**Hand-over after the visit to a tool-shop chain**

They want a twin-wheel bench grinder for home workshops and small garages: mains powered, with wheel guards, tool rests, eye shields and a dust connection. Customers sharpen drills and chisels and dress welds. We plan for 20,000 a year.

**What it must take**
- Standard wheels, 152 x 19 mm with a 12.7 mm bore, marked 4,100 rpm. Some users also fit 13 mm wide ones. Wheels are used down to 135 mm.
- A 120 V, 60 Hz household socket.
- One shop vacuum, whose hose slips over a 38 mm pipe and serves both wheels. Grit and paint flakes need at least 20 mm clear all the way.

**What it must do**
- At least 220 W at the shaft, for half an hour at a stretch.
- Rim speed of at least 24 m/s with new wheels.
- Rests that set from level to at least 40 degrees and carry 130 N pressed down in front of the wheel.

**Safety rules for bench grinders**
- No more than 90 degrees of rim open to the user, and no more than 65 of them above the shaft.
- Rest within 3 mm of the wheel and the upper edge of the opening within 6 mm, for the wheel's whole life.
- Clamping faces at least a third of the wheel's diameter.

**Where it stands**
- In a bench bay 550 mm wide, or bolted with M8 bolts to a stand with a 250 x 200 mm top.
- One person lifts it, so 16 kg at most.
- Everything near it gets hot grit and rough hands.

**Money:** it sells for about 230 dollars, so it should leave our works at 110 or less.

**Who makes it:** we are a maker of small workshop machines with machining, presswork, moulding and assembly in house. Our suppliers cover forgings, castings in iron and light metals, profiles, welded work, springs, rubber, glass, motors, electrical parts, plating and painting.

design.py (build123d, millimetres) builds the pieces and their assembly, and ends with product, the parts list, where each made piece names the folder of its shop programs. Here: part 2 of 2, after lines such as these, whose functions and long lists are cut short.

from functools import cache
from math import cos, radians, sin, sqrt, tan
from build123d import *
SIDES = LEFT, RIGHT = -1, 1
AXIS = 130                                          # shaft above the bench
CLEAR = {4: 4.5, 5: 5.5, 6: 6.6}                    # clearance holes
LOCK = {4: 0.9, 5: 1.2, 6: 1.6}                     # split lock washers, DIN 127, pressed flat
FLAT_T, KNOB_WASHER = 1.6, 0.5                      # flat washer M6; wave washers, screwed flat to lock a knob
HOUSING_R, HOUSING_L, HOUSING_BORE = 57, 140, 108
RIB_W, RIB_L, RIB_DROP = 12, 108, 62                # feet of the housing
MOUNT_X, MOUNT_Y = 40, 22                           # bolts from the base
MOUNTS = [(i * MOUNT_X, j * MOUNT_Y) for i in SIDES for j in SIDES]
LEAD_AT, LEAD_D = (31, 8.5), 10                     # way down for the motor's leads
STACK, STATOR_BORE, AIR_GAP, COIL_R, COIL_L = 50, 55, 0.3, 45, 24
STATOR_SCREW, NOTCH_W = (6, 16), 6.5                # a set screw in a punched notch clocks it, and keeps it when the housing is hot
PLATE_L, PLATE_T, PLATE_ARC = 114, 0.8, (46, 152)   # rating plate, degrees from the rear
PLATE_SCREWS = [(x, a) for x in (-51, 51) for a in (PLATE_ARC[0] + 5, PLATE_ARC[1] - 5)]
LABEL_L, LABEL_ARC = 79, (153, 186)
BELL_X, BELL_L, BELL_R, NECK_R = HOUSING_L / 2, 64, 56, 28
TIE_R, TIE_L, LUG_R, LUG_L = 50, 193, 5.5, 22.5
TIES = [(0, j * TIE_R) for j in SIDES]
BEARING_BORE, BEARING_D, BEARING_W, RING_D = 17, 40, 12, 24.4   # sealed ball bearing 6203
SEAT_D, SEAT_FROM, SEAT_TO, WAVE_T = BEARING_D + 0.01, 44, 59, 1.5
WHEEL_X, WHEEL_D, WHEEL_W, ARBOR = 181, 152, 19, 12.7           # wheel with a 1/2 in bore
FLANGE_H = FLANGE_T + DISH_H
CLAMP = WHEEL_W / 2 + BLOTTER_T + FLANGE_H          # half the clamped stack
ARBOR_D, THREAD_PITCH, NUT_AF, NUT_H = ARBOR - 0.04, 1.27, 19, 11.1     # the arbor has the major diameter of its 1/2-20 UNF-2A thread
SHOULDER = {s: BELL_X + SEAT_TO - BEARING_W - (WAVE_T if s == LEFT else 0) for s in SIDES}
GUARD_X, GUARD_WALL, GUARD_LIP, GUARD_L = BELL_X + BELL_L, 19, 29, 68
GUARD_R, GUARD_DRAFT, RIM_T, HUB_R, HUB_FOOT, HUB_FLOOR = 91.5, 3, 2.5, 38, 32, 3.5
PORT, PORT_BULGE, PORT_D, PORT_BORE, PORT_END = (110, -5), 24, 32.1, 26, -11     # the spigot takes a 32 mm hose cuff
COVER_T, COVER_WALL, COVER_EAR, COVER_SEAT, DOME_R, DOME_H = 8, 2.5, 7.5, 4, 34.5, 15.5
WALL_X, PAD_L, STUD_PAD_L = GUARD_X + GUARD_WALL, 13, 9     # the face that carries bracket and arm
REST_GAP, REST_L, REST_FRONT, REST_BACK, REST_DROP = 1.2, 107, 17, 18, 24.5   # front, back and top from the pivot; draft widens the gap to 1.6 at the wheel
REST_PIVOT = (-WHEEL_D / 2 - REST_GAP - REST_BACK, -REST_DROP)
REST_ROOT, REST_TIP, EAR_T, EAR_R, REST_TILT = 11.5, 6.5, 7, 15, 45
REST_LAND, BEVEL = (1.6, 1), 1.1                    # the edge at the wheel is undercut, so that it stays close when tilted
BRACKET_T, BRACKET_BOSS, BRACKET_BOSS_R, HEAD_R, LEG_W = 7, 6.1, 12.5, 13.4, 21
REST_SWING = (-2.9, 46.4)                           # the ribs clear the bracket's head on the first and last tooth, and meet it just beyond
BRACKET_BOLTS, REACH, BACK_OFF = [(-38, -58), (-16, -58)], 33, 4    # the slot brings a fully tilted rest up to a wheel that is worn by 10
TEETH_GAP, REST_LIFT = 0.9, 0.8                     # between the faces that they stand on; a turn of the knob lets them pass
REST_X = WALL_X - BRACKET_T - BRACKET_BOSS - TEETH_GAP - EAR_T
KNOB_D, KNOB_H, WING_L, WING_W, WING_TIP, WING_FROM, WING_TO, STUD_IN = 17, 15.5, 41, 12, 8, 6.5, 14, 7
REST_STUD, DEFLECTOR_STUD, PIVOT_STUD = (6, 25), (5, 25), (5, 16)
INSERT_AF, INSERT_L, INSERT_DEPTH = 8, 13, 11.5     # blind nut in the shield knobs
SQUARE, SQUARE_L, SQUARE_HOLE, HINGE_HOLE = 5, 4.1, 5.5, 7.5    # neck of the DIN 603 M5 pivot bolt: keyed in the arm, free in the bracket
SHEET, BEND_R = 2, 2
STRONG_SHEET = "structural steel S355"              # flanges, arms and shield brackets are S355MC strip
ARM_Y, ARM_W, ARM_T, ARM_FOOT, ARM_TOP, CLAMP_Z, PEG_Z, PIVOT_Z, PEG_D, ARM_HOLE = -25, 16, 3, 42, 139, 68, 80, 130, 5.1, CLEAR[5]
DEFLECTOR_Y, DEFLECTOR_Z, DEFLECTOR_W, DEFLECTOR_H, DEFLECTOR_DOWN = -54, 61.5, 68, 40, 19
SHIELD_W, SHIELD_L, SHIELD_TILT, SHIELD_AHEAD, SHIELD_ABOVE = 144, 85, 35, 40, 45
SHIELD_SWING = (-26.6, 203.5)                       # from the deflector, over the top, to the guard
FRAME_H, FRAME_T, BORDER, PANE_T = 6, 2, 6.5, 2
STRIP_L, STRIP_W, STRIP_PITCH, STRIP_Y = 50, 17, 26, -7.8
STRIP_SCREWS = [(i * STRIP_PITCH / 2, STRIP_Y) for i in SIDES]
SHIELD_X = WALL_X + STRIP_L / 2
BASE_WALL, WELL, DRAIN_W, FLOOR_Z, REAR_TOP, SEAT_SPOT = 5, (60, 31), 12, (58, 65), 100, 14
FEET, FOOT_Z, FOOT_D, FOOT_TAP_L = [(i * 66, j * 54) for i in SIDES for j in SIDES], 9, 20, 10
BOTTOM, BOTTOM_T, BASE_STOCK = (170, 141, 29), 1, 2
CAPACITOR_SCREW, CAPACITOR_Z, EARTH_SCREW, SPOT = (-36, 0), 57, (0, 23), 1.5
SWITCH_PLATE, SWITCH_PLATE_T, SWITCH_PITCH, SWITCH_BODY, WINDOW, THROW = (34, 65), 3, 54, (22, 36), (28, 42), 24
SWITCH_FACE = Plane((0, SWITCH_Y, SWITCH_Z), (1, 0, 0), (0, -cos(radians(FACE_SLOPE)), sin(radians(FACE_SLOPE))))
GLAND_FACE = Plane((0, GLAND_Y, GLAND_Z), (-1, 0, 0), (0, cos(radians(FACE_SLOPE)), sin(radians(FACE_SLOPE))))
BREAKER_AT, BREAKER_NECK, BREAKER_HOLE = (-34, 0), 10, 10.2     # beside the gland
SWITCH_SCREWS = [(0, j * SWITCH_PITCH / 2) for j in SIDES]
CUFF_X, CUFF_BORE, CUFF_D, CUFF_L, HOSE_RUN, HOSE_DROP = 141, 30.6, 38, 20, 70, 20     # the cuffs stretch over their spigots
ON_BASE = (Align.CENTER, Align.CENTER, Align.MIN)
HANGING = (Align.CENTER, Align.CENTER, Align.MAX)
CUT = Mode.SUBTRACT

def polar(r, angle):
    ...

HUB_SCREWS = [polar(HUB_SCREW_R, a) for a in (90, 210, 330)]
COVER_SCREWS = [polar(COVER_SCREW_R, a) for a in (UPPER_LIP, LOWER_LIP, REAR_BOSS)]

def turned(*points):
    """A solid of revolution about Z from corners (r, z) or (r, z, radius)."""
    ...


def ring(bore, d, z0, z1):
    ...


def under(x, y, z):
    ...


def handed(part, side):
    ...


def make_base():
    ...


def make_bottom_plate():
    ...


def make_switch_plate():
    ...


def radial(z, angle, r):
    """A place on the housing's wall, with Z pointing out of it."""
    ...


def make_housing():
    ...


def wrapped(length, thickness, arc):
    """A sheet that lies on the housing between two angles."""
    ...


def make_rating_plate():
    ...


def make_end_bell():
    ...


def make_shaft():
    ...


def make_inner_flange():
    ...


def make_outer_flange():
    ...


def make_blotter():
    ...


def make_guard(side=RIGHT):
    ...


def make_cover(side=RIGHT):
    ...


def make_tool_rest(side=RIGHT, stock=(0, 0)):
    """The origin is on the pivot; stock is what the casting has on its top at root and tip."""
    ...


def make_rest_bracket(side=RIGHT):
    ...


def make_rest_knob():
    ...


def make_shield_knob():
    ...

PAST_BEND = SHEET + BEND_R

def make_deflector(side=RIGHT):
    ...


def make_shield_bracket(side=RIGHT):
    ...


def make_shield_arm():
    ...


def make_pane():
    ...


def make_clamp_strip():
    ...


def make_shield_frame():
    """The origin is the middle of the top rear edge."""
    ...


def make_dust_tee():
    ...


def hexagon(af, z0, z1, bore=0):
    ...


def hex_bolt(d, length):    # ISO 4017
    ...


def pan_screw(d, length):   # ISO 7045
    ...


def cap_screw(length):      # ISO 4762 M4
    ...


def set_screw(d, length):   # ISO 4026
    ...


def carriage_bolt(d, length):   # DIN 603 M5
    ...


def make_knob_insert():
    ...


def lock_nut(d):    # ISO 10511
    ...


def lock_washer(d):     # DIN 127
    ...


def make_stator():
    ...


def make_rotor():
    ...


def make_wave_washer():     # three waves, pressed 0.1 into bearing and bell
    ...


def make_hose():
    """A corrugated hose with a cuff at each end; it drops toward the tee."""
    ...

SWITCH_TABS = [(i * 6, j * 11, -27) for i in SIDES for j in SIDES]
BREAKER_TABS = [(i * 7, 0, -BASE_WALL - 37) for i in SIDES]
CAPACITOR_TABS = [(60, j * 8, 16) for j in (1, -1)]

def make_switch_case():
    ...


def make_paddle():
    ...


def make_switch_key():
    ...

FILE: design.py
def make_capacitor():
    with BuildPart() as capacitor:
        with Locations((31, 0, SPOT)):
            Box(46, 34, 24, align=ON_BASE)
        Cylinder(6, 3, align=ON_BASE)
        with Locations((5, 0, SPOT)):
            Box(10, 12, 3 - SPOT, align=ON_BASE)
        Cylinder(CLEAR[4] / 2, 10, mode=CUT)
        with Locations(*CAPACITOR_TABS):
            Box(7, 6.3, 0.8, align=(Align.MAX, Align.CENTER, Align.CENTER))
    return capacitor.part


def make_breaker():
    with BuildPart() as breaker:
        add(turned((0, -BASE_WALL), (BREAKER_NECK / 2, -BASE_WALL), (BREAKER_NECK / 2, 7), (3, 7), (3, 12, 1), (0, 12)))
        with Locations((0, 0, -BASE_WALL)):
            Box(28, 14, 30, align=HANGING)
        with Locations(*BREAKER_TABS):
            Box(0.8, 6.3, 7, align=ON_BASE)
    return breaker.part


def make_earth_tag():
    with BuildPart() as tag:
        add(ring(4.3, 8, 0, 0.8))
        with Locations((5, 0, 0)):
            Box(3, 3.5, 0.8, align=ON_BASE)
        with Locations((9, 0, 2.7)):
            Cylinder(2, 7, rotation=(0, 90, 0))
    return tag.part


def make_gland():
    with BuildPart() as gland:
        add(hexagon(19, 0, 3.5, 8))
        add(turned((4, -8), (8, -8), (8, 0), (7.6, 0), (7.6, 5.5), (10.6, 5.5), (10.6, 19), (7.6, 25), (4, 25)))
    return gland.part


def make_plug():    # NEMA 5-15
    with BuildPart() as plug:
        Box(26, 34, 22, align=(Align.CENTER, Align.MIN, Align.MIN))
        fillet(plug.edges().filter_by(Axis.Y), 6)
        with Locations(*[(i * 6.35, 42, 6) for i in SIDES]):
            Box(1.5, 16, 6.35)
        with Locations((0, 43, 17.9)):
            Cylinder(2.4, 19, rotation=(90, 0, 0))
    return plug.part


# ---------------------------------------------------------------- places

def along(x, y=0, z=0, way=RIGHT):
    """A place beside the shaft, with Z pointing to the right or left and Y up."""
    return Location(Plane((x, y, AXIS + z), (0, way, 0), (way, 0, 0)))


def outward(side, x, y=0, z=0):
    return along(side * x, y, z, side)


def inward(side, x, y=0, z=0):
    return along(side * x, y, z, -side)


def on_shield(side, x=0, y=0, z=0):
    return Pos(side * SHIELD_X, ARM_Y, AXIS + PIVOT_Z) * Rot(SHIELD_TILT, 0, 0) * Pos(side * x, y - SHIELD_AHEAD, z + SHIELD_ABOVE)


if __name__ == "__main__":
    guard, cover, rest, bracket = make_guard(), make_cover(), make_tool_rest(), make_rest_bracket()
    bell, hose, frame, pane, strip, arm = make_end_bell(), make_hose(), make_shield_frame(), make_pane(), make_clamp_strip(), make_shield_arm()
    inner_flange, outer_flange, blotter = make_inner_flange(), make_outer_flange(), make_blotter()
    rest_knob, shield_knob, knob_insert = make_rest_knob(), make_shield_knob(), make_knob_insert()
    m4x8, m4x14, m5x12, m5x16, plate_screw = pan_screw(4, 8), pan_screw(4, 14), pan_screw(5, 12), pan_screw(5, 16), pan_screw(3.5, 6.5)
    guard_screw, locks, lock_nuts = cap_screw(12), {d: lock_washer(d) for d in LOCK}, {d: lock_nut(d) for d in (4, 5)}
    washer, rest_washer, knob_washer = ring(6.4, 12, 0, FLAT_T), ring(6.4, 12, 0, KNOB_WASHER), ring(5.3, 10, 0, KNOB_WASHER)
    arbor_nut, wheel = hexagon(NUT_AF, 0, NUT_H, ARBOR_D), ring(ARBOR, WHEEL_D, -WHEEL_W / 2, WHEEL_W / 2)
    foot = turned((2.6, 0), (FOOT_D / 2, 0), (FOOT_D / 2 - 1, 8, 1), (5.5, 8), (5.5, 3), (2.6, 3))
    bushing = turned((3.5, -8), (LEAD_D / 2 + 0.1, -8), (LEAD_D / 2 + 0.1, 0), (7, 0), (7, 7.5), (LEAD_D / 2, 7.5), (LEAD_D / 2, 11.5), (3.5, 11.5))

    seat_z, lug_x, switch = FLOOR_Z[0] + SPOT, BELL_X + LUG_L, SWITCH_FACE.location * Pos(0, 0, SWITCH_PLATE_T)
    paddle, breaker = switch * Rot(THROW / 2, 0, 0), GLAND_FACE.location * Pos(*BREAKER_AT)
    rest_knobs = [inward(s, REST_X - KNOB_WASHER, *REST_PIVOT) * Rot(0, 0, turn) for s, turn in zip(SIDES, (80, 0))]
    clamp_knobs = [inward(s, WALL_X - ARM_T - SHEET - KNOB_WASHER, ARM_Y, CLAMP_Z) * Rot(0, 0, turn) for s, turn in zip(SIDES, (10, 0))]
    pivot_knobs = [inward(s, WALL_X - ARM_T - KNOB_WASHER, ARM_Y, PIVOT_Z) * Rot(0, 0, turn) for s, turn in zip(SIDES, (25, 45))]
    deflector_at = {s: Location(Plane((s * (WALL_X - ARM_T + BEND_R), DEFLECTOR_Y, AXIS + DEFLECTOR_Z), (s, 0, 0), (0, 1, 0))) for s in SIDES}
    hinge_at = {s: on_shield(s, PAST_BEND - STRIP_L / 2, 0, -FRAME_T - PANE_T) * Location(Plane((0, 0, 0), (s, 0, 0), (0, 0, -1))) for s in SIDES}
    tee_at, plug_at = (0, PORT[0], AXIS + PORT[1] - HOSE_DROP), (0, 200, 0)

    assembly = Compound(children=[
        Location() * make_base(),  # Base-1
        Pos(0, 0, FOOT_Z - BOTTOM_T) * make_bottom_plate(),  # Bottom plate-1
        *[under(x, y, FOOT_Z - BOTTOM_T) * foot for x, y in FEET],  # Foot
        *[under(x, y, FOOT_Z - BOTTOM_T - 3) * m5x12 for x, y in FEET],  # Foot screw
        SWITCH_FACE.location * make_switch_plate(),  # Switch plate-1
        *[switch * Pos(*p) * m4x8 for p in SWITCH_SCREWS],  # Switch screw
        switch * make_switch_case(),  # Switch-1
        paddle * make_paddle(),  # Switch paddle-1
        paddle * Pos(0, 0, 10) * make_switch_key(),  # Switch key-1
        under(*CAPACITOR_SCREW, CAPACITOR_Z) * make_capacitor(),  # Capacitor-1
        under(*CAPACITOR_SCREW, CAPACITOR_Z - 3) * m4x8,  # Capacitor screw-1
        under(*EARTH_SCREW, seat_z) * ring(4.3, 8, 0, 1),  # Toothed washer-1
        under(*EARTH_SCREW, seat_z - 1) * make_earth_tag(),  # Earth tag-1
        under(*EARTH_SCREW, seat_z - 1.8) * m4x8,  # Earth screw-1
        GLAND_FACE.location * make_gland(),  # Cord gland-1
        breaker * make_breaker(),  # Circuit breaker-1
        breaker * hexagon(16, 0, 5, BREAKER_NECK),  # Breaker nut-1
        Pos(*plug_at) * make_plug(),  # Plug-1
        Pos(*LEAD_AT, FLOOR_Z[1]) * bushing,  # Lead bushing-1
        *[under(x, y, seat_z) * locks[6] for x, y in MOUNTS],  # Motor lock washer
        *[under(x, y, seat_z - LOCK[6]) * hex_bolt(6, 20) for x, y in MOUNTS],  # Motor bolt
        along(0) * make_housing(),  # Motor housing-1
        along(0) * make_rating_plate(),  # Rating plate-1
        *[along(0) * radial(z, a, HOUSING_R + PLATE_T) * plate_screw for z, a in PLATE_SCREWS],  # Plate screw
        along(0) * wrapped(LABEL_L, 0.2, LABEL_ARC),  # Warning label-1
        along(0) * make_stator(),  # Stator-1
        under(0, MOUNT_Y, AXIS - RIB_DROP) * set_screw(*STATOR_SCREW),  # Stator screw-1
        along(0) * make_rotor(),  # Rotor-1
        along(0) * make_shaft(),  # Shaft-1

        *[outward(s, SHOULDER[s]) * ring(BEARING_BORE, RING_D, 0, BEARING_W) for s in SIDES],  # Bearing inner ring
        *[outward(s, SHOULDER[s]) * ring(RING_D + 0.1, BEARING_D, 0, BEARING_W) for s in SIDES],  # Bearing outer ring
        outward(LEFT, BELL_X + SEAT_TO - WAVE_T) * make_wave_washer(),  # Wave washer-1
        *[outward(s, BELL_X) * bell for s in SIDES],  # End bell
        *[outward(LEFT, lug_x, *p) * hex_bolt(5, TIE_L) for p in TIES],  # Tie bolt
        *[outward(RIGHT, lug_x, *p) * lock_nuts[5] for p in TIES],  # Tie nut
        along(-GUARD_X) * handed(guard, LEFT),  # Left guard-1
        along(GUARD_X) * guard,  # Right guard-1
        *[outward(s, GUARD_X + HUB_FLOOR, *p) * locks[4] for s in SIDES for p in HUB_SCREWS],  # Guard lock washer
        *[outward(s, GUARD_X + HUB_FLOOR + LOCK[4], *p) * guard_screw for s in SIDES for p in HUB_SCREWS],  # Guard screw
        *[inward(s, WHEEL_X - CLAMP + FLANGE_H) * Rot(0, 0, 90 + 90 * s) * inner_flange for s in SIDES],  # Inner flange
        *[inward(s, WHEEL_X - WHEEL_W / 2) * blotter for s in SIDES],  # Blotter
        along(-WHEEL_X) * wheel,  # Coarse wheel-1
        along(WHEEL_X) * wheel,  # Fine wheel-1
        *[outward(s, WHEEL_X + WHEEL_W / 2) * blotter for s in SIDES],  # Blotter
        *[outward(s, WHEEL_X + CLAMP - FLANGE_H) * outer_flange for s in SIDES],  # Outer flange
        outward(LEFT, WHEEL_X + CLAMP) * arbor_nut,  # Left arbor nut-1
        outward(RIGHT, WHEEL_X + CLAMP) * arbor_nut,  # Right arbor nut-1
        along(-GUARD_X - GUARD_L) * handed(cover, LEFT),  # Left cover-1
        along(GUARD_X + GUARD_L) * cover,  # Right cover-1
        *[outward(s, GUARD_X + GUARD_L + COVER_SEAT, *p) * locks[5] for s in SIDES for p in COVER_SCREWS],  # Cover lock washer
        *[outward(s, GUARD_X + GUARD_L + COVER_SEAT + LOCK[5], *p) * m5x16 for s in SIDES for p in COVER_SCREWS],  # Cover screw
        *[inward(s, CUFF_X, *PORT) * hose for s in SIDES],  # Dust hose
        Pos(*tee_at) * make_dust_tee(),  # Dust tee-1
        along(-WALL_X, *REST_PIVOT) * handed(bracket, LEFT),  # Left rest bracket-1
        along(WALL_X, *REST_PIVOT) * bracket,  # Right rest bracket-1

        *[inward(s, WALL_X - BRACKET_T, *p) * washer for s in SIDES for p in BRACKET_BOLTS],  # Bracket washer
        *[inward(s, WALL_X - BRACKET_T - FLAT_T, *p) * locks[6] for s in SIDES for p in BRACKET_BOLTS],  # Bracket lock washer
        *[inward(s, WALL_X - BRACKET_T - FLAT_T - LOCK[6], *p) * hex_bolt(6, 20) for s in SIDES for p in BRACKET_BOLTS],  # Bracket bolt
        along(-REST_X, *REST_PIVOT) * handed(rest, LEFT),  # Left tool rest-1
        along(REST_X, *REST_PIVOT) * rest,  # Right tool rest-1
        *[at * rest_knob for at in rest_knobs],  # Rest knob
        *[at * Pos(0, 0, STUD_IN) * hex_bolt(*REST_STUD) for at in rest_knobs],  # Rest stud
        *[at * Pos(0, 0, -KNOB_WASHER) * rest_washer for at in rest_knobs],  # Rest washer
        *[along(s * (WALL_X - ARM_T / 2) - ARM_T / 2, ARM_Y) * arm for s in SIDES],  # Shield arm
        deflector_at[LEFT] * make_deflector(LEFT),  # Left deflector-1
        deflector_at[RIGHT] * make_deflector(RIGHT),  # Right deflector-1
        *[at * shield_knob for at in clamp_knobs + pivot_knobs],  # Shield knob
        *[at * Pos(0, 0, -KNOB_WASHER) * knob_washer for at in clamp_knobs + pivot_knobs],  # Knob washer
        *[at * knob_insert for at in clamp_knobs + pivot_knobs],  # Knob insert
        *[outward(s, WALL_X + STUD_PAD_L, ARM_Y, CLAMP_Z) * hex_bolt(*DEFLECTOR_STUD) for s in SIDES],  # Deflector stud
        *[outward(s, WALL_X + SHEET, ARM_Y, PIVOT_Z) * carriage_bolt(*PIVOT_STUD) for s in SIDES],  # Pivot stud
        hinge_at[LEFT] * make_shield_bracket(LEFT),  # Left shield bracket-1
        hinge_at[RIGHT] * make_shield_bracket(RIGHT),  # Right shield bracket-1
        *[on_shield(s, z=-FRAME_T - PANE_T) * pane for s in SIDES],  # Pane
        *[on_shield(s) * frame for s in SIDES],  # Shield frame
        *[on_shield(s) * strip for s in SIDES],  # Clamp strip
        *[on_shield(s, *p, SHEET) * m4x14 for s in SIDES for p in STRIP_SCREWS],  # Strip screw
        *[on_shield(s, *p, -FRAME_T - PANE_T - SHEET) * Rot(180, 0, 0) * lock_nuts[4] for s in SIDES for p in STRIP_SCREWS],  # Strip nut
    ])

    GREY, VIOLET, ZINC, BLACK = "#c3cad0 paint", "#5f5b8c paint", "zinc steel", "black plastic"
    HANDS = {LEFT: "Left", RIGHT: "Right"}
    MOTOR_SET = "for a two-pole capacitor-run motor 120 V 60 Hz 249 W 3450 rpm"
    SWITCH = "paddle switch with locking key, two-pole, 125 V 20 A"

    def made(name, material, finish):
        return {name: {"folder": name.lower().replace(" ", "_"), "material": material, "finish": finish}}

    def pair(name, material, finish):
        return made(f"Left {name}", material, finish) | made(f"Right {name}", material, finish)

    def thread(d, pitch, start, end, male=False):
        return {"male": male, "d": d, "pitch": pitch, "from": start, "to": end}

    def copies(name, first, last):
        return [f"{name}-{n}" for n in range(first, last + 1)]

    def put(names, way, travel):
        return {"put": names.split(", ") if isinstance(names, str) else names, "from": list(way), "travel": travel}

    def wire(d, colour, *points):
        return {"d": d, "finish": f"{colour} rubber", "through": [["frame", list(at), list(way)] for at, way in points]}

    def both(joint, value):
        return {f"{hand.lower()} {joint}": value for hand in HANDS.values()}

    def reach(tilt):
        """How far the bracket slides until the tilted rest meets a new wheel."""
        y, z, _ = Vector(REST_BACK, REST_DROP - REST_LAND[0]).rotate(Axis.Z, tilt) + Vector(REST_PIVOT)
        return -sqrt(WHEEL_D ** 2 / 4 - z ** 2) - y

    def gland(z):
        return GLAND_FACE.from_local_coords((0, 0, z))

    def motor_lead(angle):
        x, y, _ = Vector(LEAD_AT) + Vector(polar(1.5, angle))
        return [((x, y, FLOOR_Z[0] - 4), UP), ((x, y, AXIS - sqrt(COIL_R ** 2 - y ** 2)), UP)]

    DEFLECTOR_TOUCH = sqrt(WHEEL_D ** 2 / 4 - (DEFLECTOR_Y + SHEET) ** 2) - DEFLECTOR_Z
    breaker_tabs = [(breaker * Pos(*p)).position for p in BREAKER_TABS]
    neutral_in, neutral_out, live_in, live_out = [(switch * Pos(*p)).position for p in SWITCH_TABS]
    capacitor_tabs = [(under(*CAPACITOR_SCREW, CAPACITOR_Z) * Pos(*p)).position for p in CAPACITOR_TABS]
    inside = -GLAND_FACE.z_dir
    UP, DOWN, FRONT, normal = (0, 0, 1), (0, 0, -1), tuple(SWITCH_FACE.z_dir), (0, *polar(1, 90 + SHIELD_TILT))
    bodies = {"frame": ["Base-1"], "spindle": ["Shaft-1", "Rotor-1", "Coarse wheel-1", "Fine wheel-1", "Left arbor nut-1", "Right arbor nut-1", *copies("Blotter", 1, 4),
                                               *copies("Bearing inner ring", 1, 2), *copies("Inner flange", 1, 2), *copies("Outer flange", 1, 2)],
              "paddle": ["Switch paddle-1", "Switch key-1"]}    # the key pulls out to lock the switch off
    joints = [{"name": "spindle", "type": "hinge", "on": "frame", "moves": "spindle", "at": (0, 0, AXIS), "axis": (1, 0, 0)},
              {"name": "switch", "type": "hinge", "on": "frame", "moves": "paddle", "at": switch.position, "axis": (-1, 0, 0), "range": (0, THROW),
               "holds_by": ["Switch-1", "Switch paddle-1"]}]
    stops = [{"joint": "switch", "at": at, "between": ["Switch paddle-1", "Switch-1"]} for at in (0, THROW)]
    joins = [["Stator-1", "Motor housing-1", "press"], ["Rotor-1", "Shaft-1", "press"],     # both are shrunk on hot
             ["Lead bushing-1", "Base-1", "press"], ["Switch-1", "Switch plate-1", "snap"], ["Warning label-1", "Motor housing-1", "glue"]]
    spindle_steps, wheel_steps, fitting_steps = [put("Shaft-1", UP, 0), put("Rotor-1", (1, 0, 0), 250)], [], []
    for n, (s, hand) in enumerate(HANDS.items(), 1):
        h, out, inn, wheel_name = hand.lower(), (s, 0, 0), (-s, 0, 0), ("Coarse wheel-1", "Fine wheel-1")[n - 1]
        bracket_name, rest_name, deflector_name, hinge_name = (f"{hand} {p}-1" for p in ("rest bracket", "tool rest", "deflector", "shield bracket"))
        knobs = {"rest": (f"Rest knob-{n}", f"Rest stud-{n}"), "deflector": (f"Shield knob-{n}", f"Knob insert-{n}"), "shield": (f"Shield knob-{n + 2}", f"Knob insert-{n + 2}")}
        shield = [hinge_name, f"Pane-{n}", f"Shield frame-{n}", f"Clamp strip-{n}", *copies("Strip screw", 2 * n - 1, 2 * n), *copies("Strip nut", 2 * n - 1, 2 * n)]
        bodies |= {f"{h} bracket": [bracket_name], f"{h} rest": [rest_name, f"Rest washer-{n}"], f"{h} deflector": [deflector_name], f"{h} shield": shield}
        bodies |= {f"{h} {k} knob": list(v) for k, v in knobs.items()}
        teeth_apart = {f"{h} rest knob": 360, f"{h} rest tilt.slide": REST_LIFT}
        joints += [
            # Both slides are listed up to a new wheel; their slots run on for a worn one. The bracket's two bolts are slackened first
            {"name": f"{h} rest slide", "type": "slide", "on": "frame", "moves": f"{h} bracket", "at": (s * WALL_X, BRACKET_BOLTS[0][0], AXIS + BRACKET_BOLTS[0][1]),
             "axis": (0, 1, 0), "range": (-BACK_OFF, reach(REST_TILT)), "holds_by": [f"Bracket washer-{2 * n}", bracket_name], "after": {**teeth_apart, f"{h} rest tilt.turn": REST_TILT}},
            {"name": f"{h} rest tilt", "type": "turn-slide", "on": f"{h} bracket", "moves": f"{h} rest", "at": outward(s, REST_X + EAR_T, *REST_PIVOT).position, "axis": inn, "about": (1, 0, 0),
             "range": {"slide": (0, REST_LIFT), "turn": REST_SWING}, "holds_by": [bracket_name, rest_name], "after": teeth_apart},
            {"name": f"{h} deflector", "type": "slide", "on": "frame", "moves": f"{h} deflector", "at": clamp_knobs[n - 1].position, "axis": UP,
             "range": (DEFLECTOR_TOUCH, BACK_OFF), "holds_by": [f"Shield arm-{n}", deflector_name], "after": {f"{h} deflector knob": 180}},
            {"name": f"{h} shield", "type": "hinge", "on": "frame", "moves": f"{h} shield", "at": pivot_knobs[n - 1].position, "axis": (-1, 0, 0),
             "range": SHIELD_SWING, "holds_by": [hinge_name, f"Shield arm-{n}"], "after": {f"{h} shield knob": 180}},
            *[{"name": f"{h} {k} knob", "type": "screw", "on": on, "moves": f"{h} {k} knob", "at": at[n - 1].position, "axis": inn, "pitch": pitch, "range": (0, turns * 360), "comes_out": True}
              for k, on, at, pitch, turns in (("rest", f"{h} bracket", rest_knobs, 1, 10), ("deflector", "frame", clamp_knobs, 0.8, 14), ("shield", "frame", pivot_knobs, 0.8, 14))]]
        stops += [{"joint": f"{h} rest tilt.turn", "at": at, "between": [rest_name, bracket_name]} for at in REST_SWING]
        joins += [*[[*v, "overmould"] for v in knobs.values()], [f"Bearing inner ring-{n}", "Shaft-1", "press"], [f"Pane-{n}", f"Shield frame-{n}", "glue"],
                  [f"Dust hose-{n}", f"{hand} guard-1", "press"], [f"Dust hose-{n}", "Dust tee-1", "press"]]    # stretched on by hand
        spindle_steps += [put(f"Bearing inner ring-{n}, Bearing outer ring-{n}", out, 110)]
        wheel_steps += [*[put(copies(p, 3 * n - 2, 3 * n), out, 80) for p in ("Guard lock washer", "Guard screw")], put(f"Deflector stud-{n}", out, 60),
                        *[put(p, out, 60) for p in (f"Inner flange-{n}", f"Blotter-{n}", wheel_name, f"Blotter-{n + 2}", f"Outer flange-{n}", f"{hand} arbor nut-1", f"{hand} cover-1")],
                        *[put(copies(p, 3 * n - 2, 3 * n), out, 30) for p in ("Cover lock washer", "Cover screw")]]
        fitting_steps += [
            *[{"group": f"{h} {k} knob", "steps": [put(stud, UP, 0), put(knob, inn, 20)]} for k, (knob, stud) in knobs.items()],
            put(bracket_name, (0, -1, 0), 120), *[put(copies(f"Bracket {p}", 2 * n - 1, 2 * n), inn, 22) for p in ("washer", "lock washer", "bolt")],
            {"put": [rest_name], "path": [(-s * REST_LIFT, 0, 0), (0, -60, 0)]}, put(f"Rest washer-{n}", inn, 8), put(f"@{h} rest knob", inn, 22),
            put(f"Shield arm-{n}", inn, 18), put(deflector_name, inn, 15), put(f"Knob washer-{n}", inn, 13), put(f"@{h} deflector knob", inn, 16),
            {"group": f"{h} window", "steps": [put(shield[1], UP, 0), put(shield[2], normal, 20)]},
            {"group": f"{h} shield", "steps": [put(hinge_name, UP, 0), *[put(p, normal, 20) for p in (f"@{h} window", shield[3], shield[4:6])], put(shield[6:], -Vector(normal), 10)]},
            put(f"@{h} shield", out, 120), put(f"Pivot stud-{n}", out, 20), put(f"Knob washer-{n + 2}", inn, 13), put(f"@{h} shield knob", inn, 16)]

    product = {
        "name": "Twin-wheel bench grinder",
        "yearly": 20000,
        "pieces": {
            **made("Base", "cast iron", GREY), **made("Bottom plate", "galvanised steel DX51D", ZINC), **made("Switch plate", "ABS V0", BLACK),
            **made("Motor housing", "aluminium 6063-T6", GREY), **made("Rating plate", "aluminium 5052-H32", "aluminium"), **made("End bell", "aluminium A380", GREY),
            **made("Shaft", "steel C45", "blackened steel"), **made("Inner flange", STRONG_SHEET, ZINC), **made("Outer flange", STRONG_SHEET, ZINC),
            **made("Blotter", "card", "card"), **pair("guard", "aluminium A380", VIOLET), **pair("cover", "aluminium A380", VIOLET),
            **pair("rest bracket", "aluminium A380", "aluminium"), **pair("tool rest", "aluminium A380", "aluminium"),
            **pair("deflector", "steel DC01", ZINC), **pair("shield bracket", STRONG_SHEET, ZINC), **made("Shield arm", STRONG_SHEET, ZINC),
            **made("Clamp strip", "steel DC01", ZINC), **made("Pane", "PC", "clear"), **made("Shield frame", "PC-ABS V0", "#a4a5a8 plastic"),
            **made("Rest knob", "bakelite", BLACK), **made("Shield knob", "bakelite", BLACK), **made("Dust tee", "ABS V0", BLACK),
            "Stator": {"bought": f"wound stator 108 x 50, class B, with a self-holding 130 C thermal cut-out that resets when switched off, {MOTOR_SET}", "material": "steel", "finish": "copper", "grams": 2850},
            "Rotor": {"bought": f"cage rotor 54.4 x 50 {MOTOR_SET}", "material": "steel", "finish": "aluminium", "grams": 760},
            "Coarse wheel": {"bought": "grinding wheel 152 x 19 x 12.7, A36, 4100 rpm", "material": "ceramic", "finish": "#8b919b paint", "grams": 760},
            "Fine wheel": {"bought": "grinding wheel 152 x 19 x 12.7, A60, 4100 rpm", "material": "ceramic", "finish": "#889098 paint", "grams": 760},
            **{f"{hand} arbor nut": {"bought": f"hexagon nut 1/2-20 UNF, {hand.lower()}-hand thread", "material": "steel", "finish": ZINC, "grams": 17,
                                     "threads": [{**thread(ARBOR_D, THREAD_PITCH, (0, 0, 0), (0, 0, NUT_H)), "left": s == LEFT}]} for s, hand in HANDS.items()},
            "Tie bolt": {"bought": f"motor through bolt M5x{TIE_L}, hexagon head", "material": "steel", "finish": ZINC, "grams": 30, "threads": [thread(5, 0.8, (0, 0, 25 - TIE_L), (0, 0, -TIE_L), True)]},
            "Pivot stud": {"bought": "carriage bolt DIN 603 M5x16", "material": "steel", "finish": ZINC, "grams": 4.5,
                           "threads": [thread(PIVOT_STUD[0], 0.8, (0, 0, -SQUARE_L - 1), (0, 0, -PIVOT_STUD[1]), True)]},
            "Knob insert": {"bought": "blind moulding insert M5, hexagon", "material": "brass", "finish": "brass", "grams": 3.5, "threads": [thread(5, 0.8, (0, 0, 0), (0, 0, INSERT_DEPTH))]},
            **{f"{place} lock washer": {"bought": f"split lock washer DIN 127 B{d}", "material": "spring steel", "finish": ZINC, "grams": grams}
               for place, d, grams in (("Motor", 6, 0.8), ("Bracket", 6, 0.8), ("Cover", 5, 0.4), ("Guard", 4, 0.2))},
            "Circuit breaker": {"bought": "thermal circuit breaker 4 A 125 V, reset by hand, M10x1 neck", "material": "bakelite", "finish": BLACK, "grams": 18,
                                "threads": [thread(BREAKER_NECK, 1, (0, 0, 7), (0, 0, -BASE_WALL), True)]},
            "Switch screw": {"bought": "ISO7045 M4x8", "finish": "blackened steel"},
            **{f"Bearing {part} ring": {"bought": "sealed ball bearing 6203-2RS", "material": "bearing steel 100Cr6", "finish": "steel", "grams": grams} for part, grams in (("inner", 22), ("outer", 43))},
            "Wave washer": {"bought": "wave spring washer 33 x 39.5 for bearing 6203, free height 3, 100 N", "material": "spring steel", "finish": "blackened steel", "grams": 1.5, "flexible": True},
            "Switch": {"bought": SWITCH, "material": "PA6", "finish": BLACK, "grams": 20},
            "Switch paddle": {"bought": SWITCH, "material": "PA6", "finish": "#b3261e plastic", "grams": 4},
            "Switch key": {"bought": SWITCH, "material": "PA6", "finish": "#e0cb2a plastic", "grams": 2},
            "Capacitor": {"bought": "motor run capacitor 16 uF 250 V AC, boxed, with mounting tab", "material": "PP", "finish": BLACK, "grams": 45},
            "Earth tag": {"bought": "ring terminal M4", "material": "brass", "finish": "brass", "grams": 1},
            "Toothed washer": {"bought": "toothed lock washer DIN 6798 A4.3", "material": "spring steel", "finish": ZINC, "grams": 0.3},
            "Plug": {"bought": "mains plug NEMA 5-15 on 3 x 18 AWG cord", "material": "PVC", "finish": BLACK, "grams": 35},
            "Lead bushing": {"bought": "rubber cable bushing 10 x 7", "material": "rubber", "finish": "black rubber", "grams": 2},
            "Foot": {"bought": "screw-on rubber foot 20 x 8 with steel washer", "material": "rubber", "finish": "black rubber", "grams": 4},
            "Dust hose": {"bought": "flame-retardant corrugated dust hose with 32 mm cuffs", "material": "TPE", "finish": "black rubber", "grams": 28},
            "Warning label": {"bought": "self-adhesive vinyl label 79 x 33", "material": "PVC", "finish": "white plastic", "grams": 0.6},
            **{name: {"bought": part} for name, part in {
                "Stator screw": "ISO4026 M6x16", "Cord gland": "GLAND M16",
                "Foot screw": "ISO7045 M5x12", "Capacitor screw": "ISO7045 M4x8", "Earth screw": "ISO7045 M4x8",
                "Breaker nut": "ISO4035 M10x1", "Motor bolt": "ISO4017 M6x20", "Plate screw": "TAPPING 3.5x6.5", "Tie nut": "ISO7040 M5",
                "Guard screw": "ISO4762 M4x12", "Cover screw": "ISO7045 M5x16", "Bracket washer": "ISO7089 M6", "Bracket bolt": "ISO4017 M6x20",
                "Rest stud": "ISO4017 M6x25", "Deflector stud": "ISO4017 M5x25", "Rest washer": "DIN137 M6", "Knob washer": "DIN137 M5",
                "Strip screw": "ISO7045 M4x14", "Strip nut": "ISO10511 M4"}.items()}},
        "bodies": bodies, "joins": joins, "joints": joints, "stops": stops,

        "cables": [     # the tabs take insulated push-on terminals, flag type on the switch's upper pair
            wire(7.5, "black", ((plug_at[0], plug_at[1], 11), (0, -1, 0)), (gland(26), inside), (gland(-9), inside)),
            wire(2, "black", (gland(-9), inside), ((10, 26, 32), (0.3, -1, 0)), ((21, 16, 33), (1, 0, 0.3)), (breaker_tabs[1], -inside)),
            wire(2, "black", (breaker_tabs[0], inside), ((44, -6, 34), (0, -1, 0)), ((22, -26, 36), (-1, 0, 0.2)), (live_in, FRONT)),
            wire(2, "white", (gland(-9), inside), ((-6, 24, 29), (0, -1, -0.2)), ((-6, -22, 30), (0, -1, 0.3)), (neutral_in, FRONT)),
            wire(2, "green", (gland(-9), inside), ((12, 42, 50), (0.4, -1, 0.4)), ((20, 29, 55), (0, -1, 0)), ((EARTH_SCREW[0] + 12, EARTH_SCREW[1], seat_z - 3.7), (-1, 0, 0))),
            wire(1.8, "black", (live_out, (1, 0, 0)), ((24, -44, 56), DOWN), ((36, -14, 47), (0, 1, 0)), *motor_lead(0)),
            wire(1.8, "white", (neutral_out, (-1, 0, 0)), ((-17, -43, 56), DOWN), ((0, -25, 51), (1, 0, 0)), ((28, -12, 50), (0.2, 1, 0)), *motor_lead(240)),
            wire(1.8, "black", (live_out, (1, 0, 0)), ((19, -44, 54), DOWN), ((32, -17, 43), (0, 1, 0)), (capacitor_tabs[0], (-1, 0, 0))),
            wire(1.8, "red", (capacitor_tabs[1], (1, 0, 0)), *motor_lead(120))],
        "order": [
            {"group": "spindle", "steps": spindle_steps},
            {"group": "left bell", "steps": [put("End bell-1", UP, 0), put("Wave washer-1", (1, 0, 0), 70)]},
            {"group": "motor", "steps": [
                put("Motor housing-1", UP, 0), put("Stator-1", (1, 0, 0), 125), put("Stator screw-1", DOWN, 20),
                put("@spindle", (1, 0, 0), 290),
                put("@left bell", (-1, 0, 0), 150), put("End bell-2", (1, 0, 0), 150), put(copies("Tie bolt", 1, 2), (-1, 0, 0), 195), put(copies("Tie nut", 1, 2), (1, 0, 0), 10),
                put("Rating plate-1", (0, *polar(1, sum(PLATE_ARC) / 2)), 20), put("Warning label-1", (0, -1, 0), 10),
                *[put(f"Plate screw-{n}", (0, *polar(1, a)), 12) for n, (_, a) in enumerate(PLATE_SCREWS, 1)]]},
            put("Base-1", UP, 0), put("Lead bushing-1", UP, 70), put("@motor", UP, 70), put(copies("Motor lock washer", 1, 4), DOWN, 60), put(copies("Motor bolt", 1, 4), DOWN, 80),
            put("Switch plate-1", FRONT, 15), put(copies("Switch screw", 1, 2), FRONT, 15), put("Switch-1, Switch paddle-1, Switch key-1", FRONT, 40),
            {"put": ["Circuit breaker-1"], "path": [list(inside * 19), [0, 0, -60]]}, put("Breaker nut-1", GLAND_FACE.z_dir, 20),
            put("Cord gland-1", GLAND_FACE.z_dir, 20), put("Plug-1", UP, 30),
            *[put(f"{p}-1", DOWN, 70) for p in ("Capacitor", "Capacitor screw", "Toothed washer", "Earth tag", "Earth screw", "Bottom plate")],
            put(copies("Foot", 1, 4), DOWN, 10), put(copies("Foot screw", 1, 4), DOWN, 20),
            put("Left guard-1", (-1, 0, 0), 110), put("Dust hose-1", (1, 0, 0), 25), put("Dust tee-1", (1, 0, 0), 25), put("Dust hose-2", (1, 0, 0), 25), put("Right guard-1", (1, 0, 0), 110),
            *wheel_steps, *fitting_steps],
        "show": [{"move": {**both("shield knob", 180), **both("deflector knob", 180), "left rest knob": 360}, "seconds": 0.5},
                 {"move": {**both("shield", 40), "left rest tilt.slide": REST_LIFT}, "seconds": 0.5},
                 {"move": {**both("deflector", DEFLECTOR_TOUCH + REST_GAP), "left rest tilt.turn": 30}, "seconds": 0.5},
                 {"move": {**both("shield", -15), "left rest tilt.slide": 0, "left rest slide": reach(30) - 0.4}, "seconds": 0.6},
                 {"move": {**both("shield knob", 0), **both("deflector knob", 0), "left rest knob": 0}, "seconds": 0.5},
                 {"move": {"switch": THROW}, "seconds": 0.4}, {"move": {"spindle": 3600}, "seconds": 3, "steady": True}],
        "spec": {"volts": 120, "watts": 249, "size": [500, None, 276], "grams": 14300,
                 "loads": [{"joint": "spindle", "newton_metres": 0.7}]},
        "stands": False, "mounted": ["Base-1"],     # it stands on its feet, and is bolted down for work; the four M8 bolts are the user's
        "carries": [{"on": [f"{hand} tool rest-1"], "newtons": 150} for hand in HANDS.values()],
    }
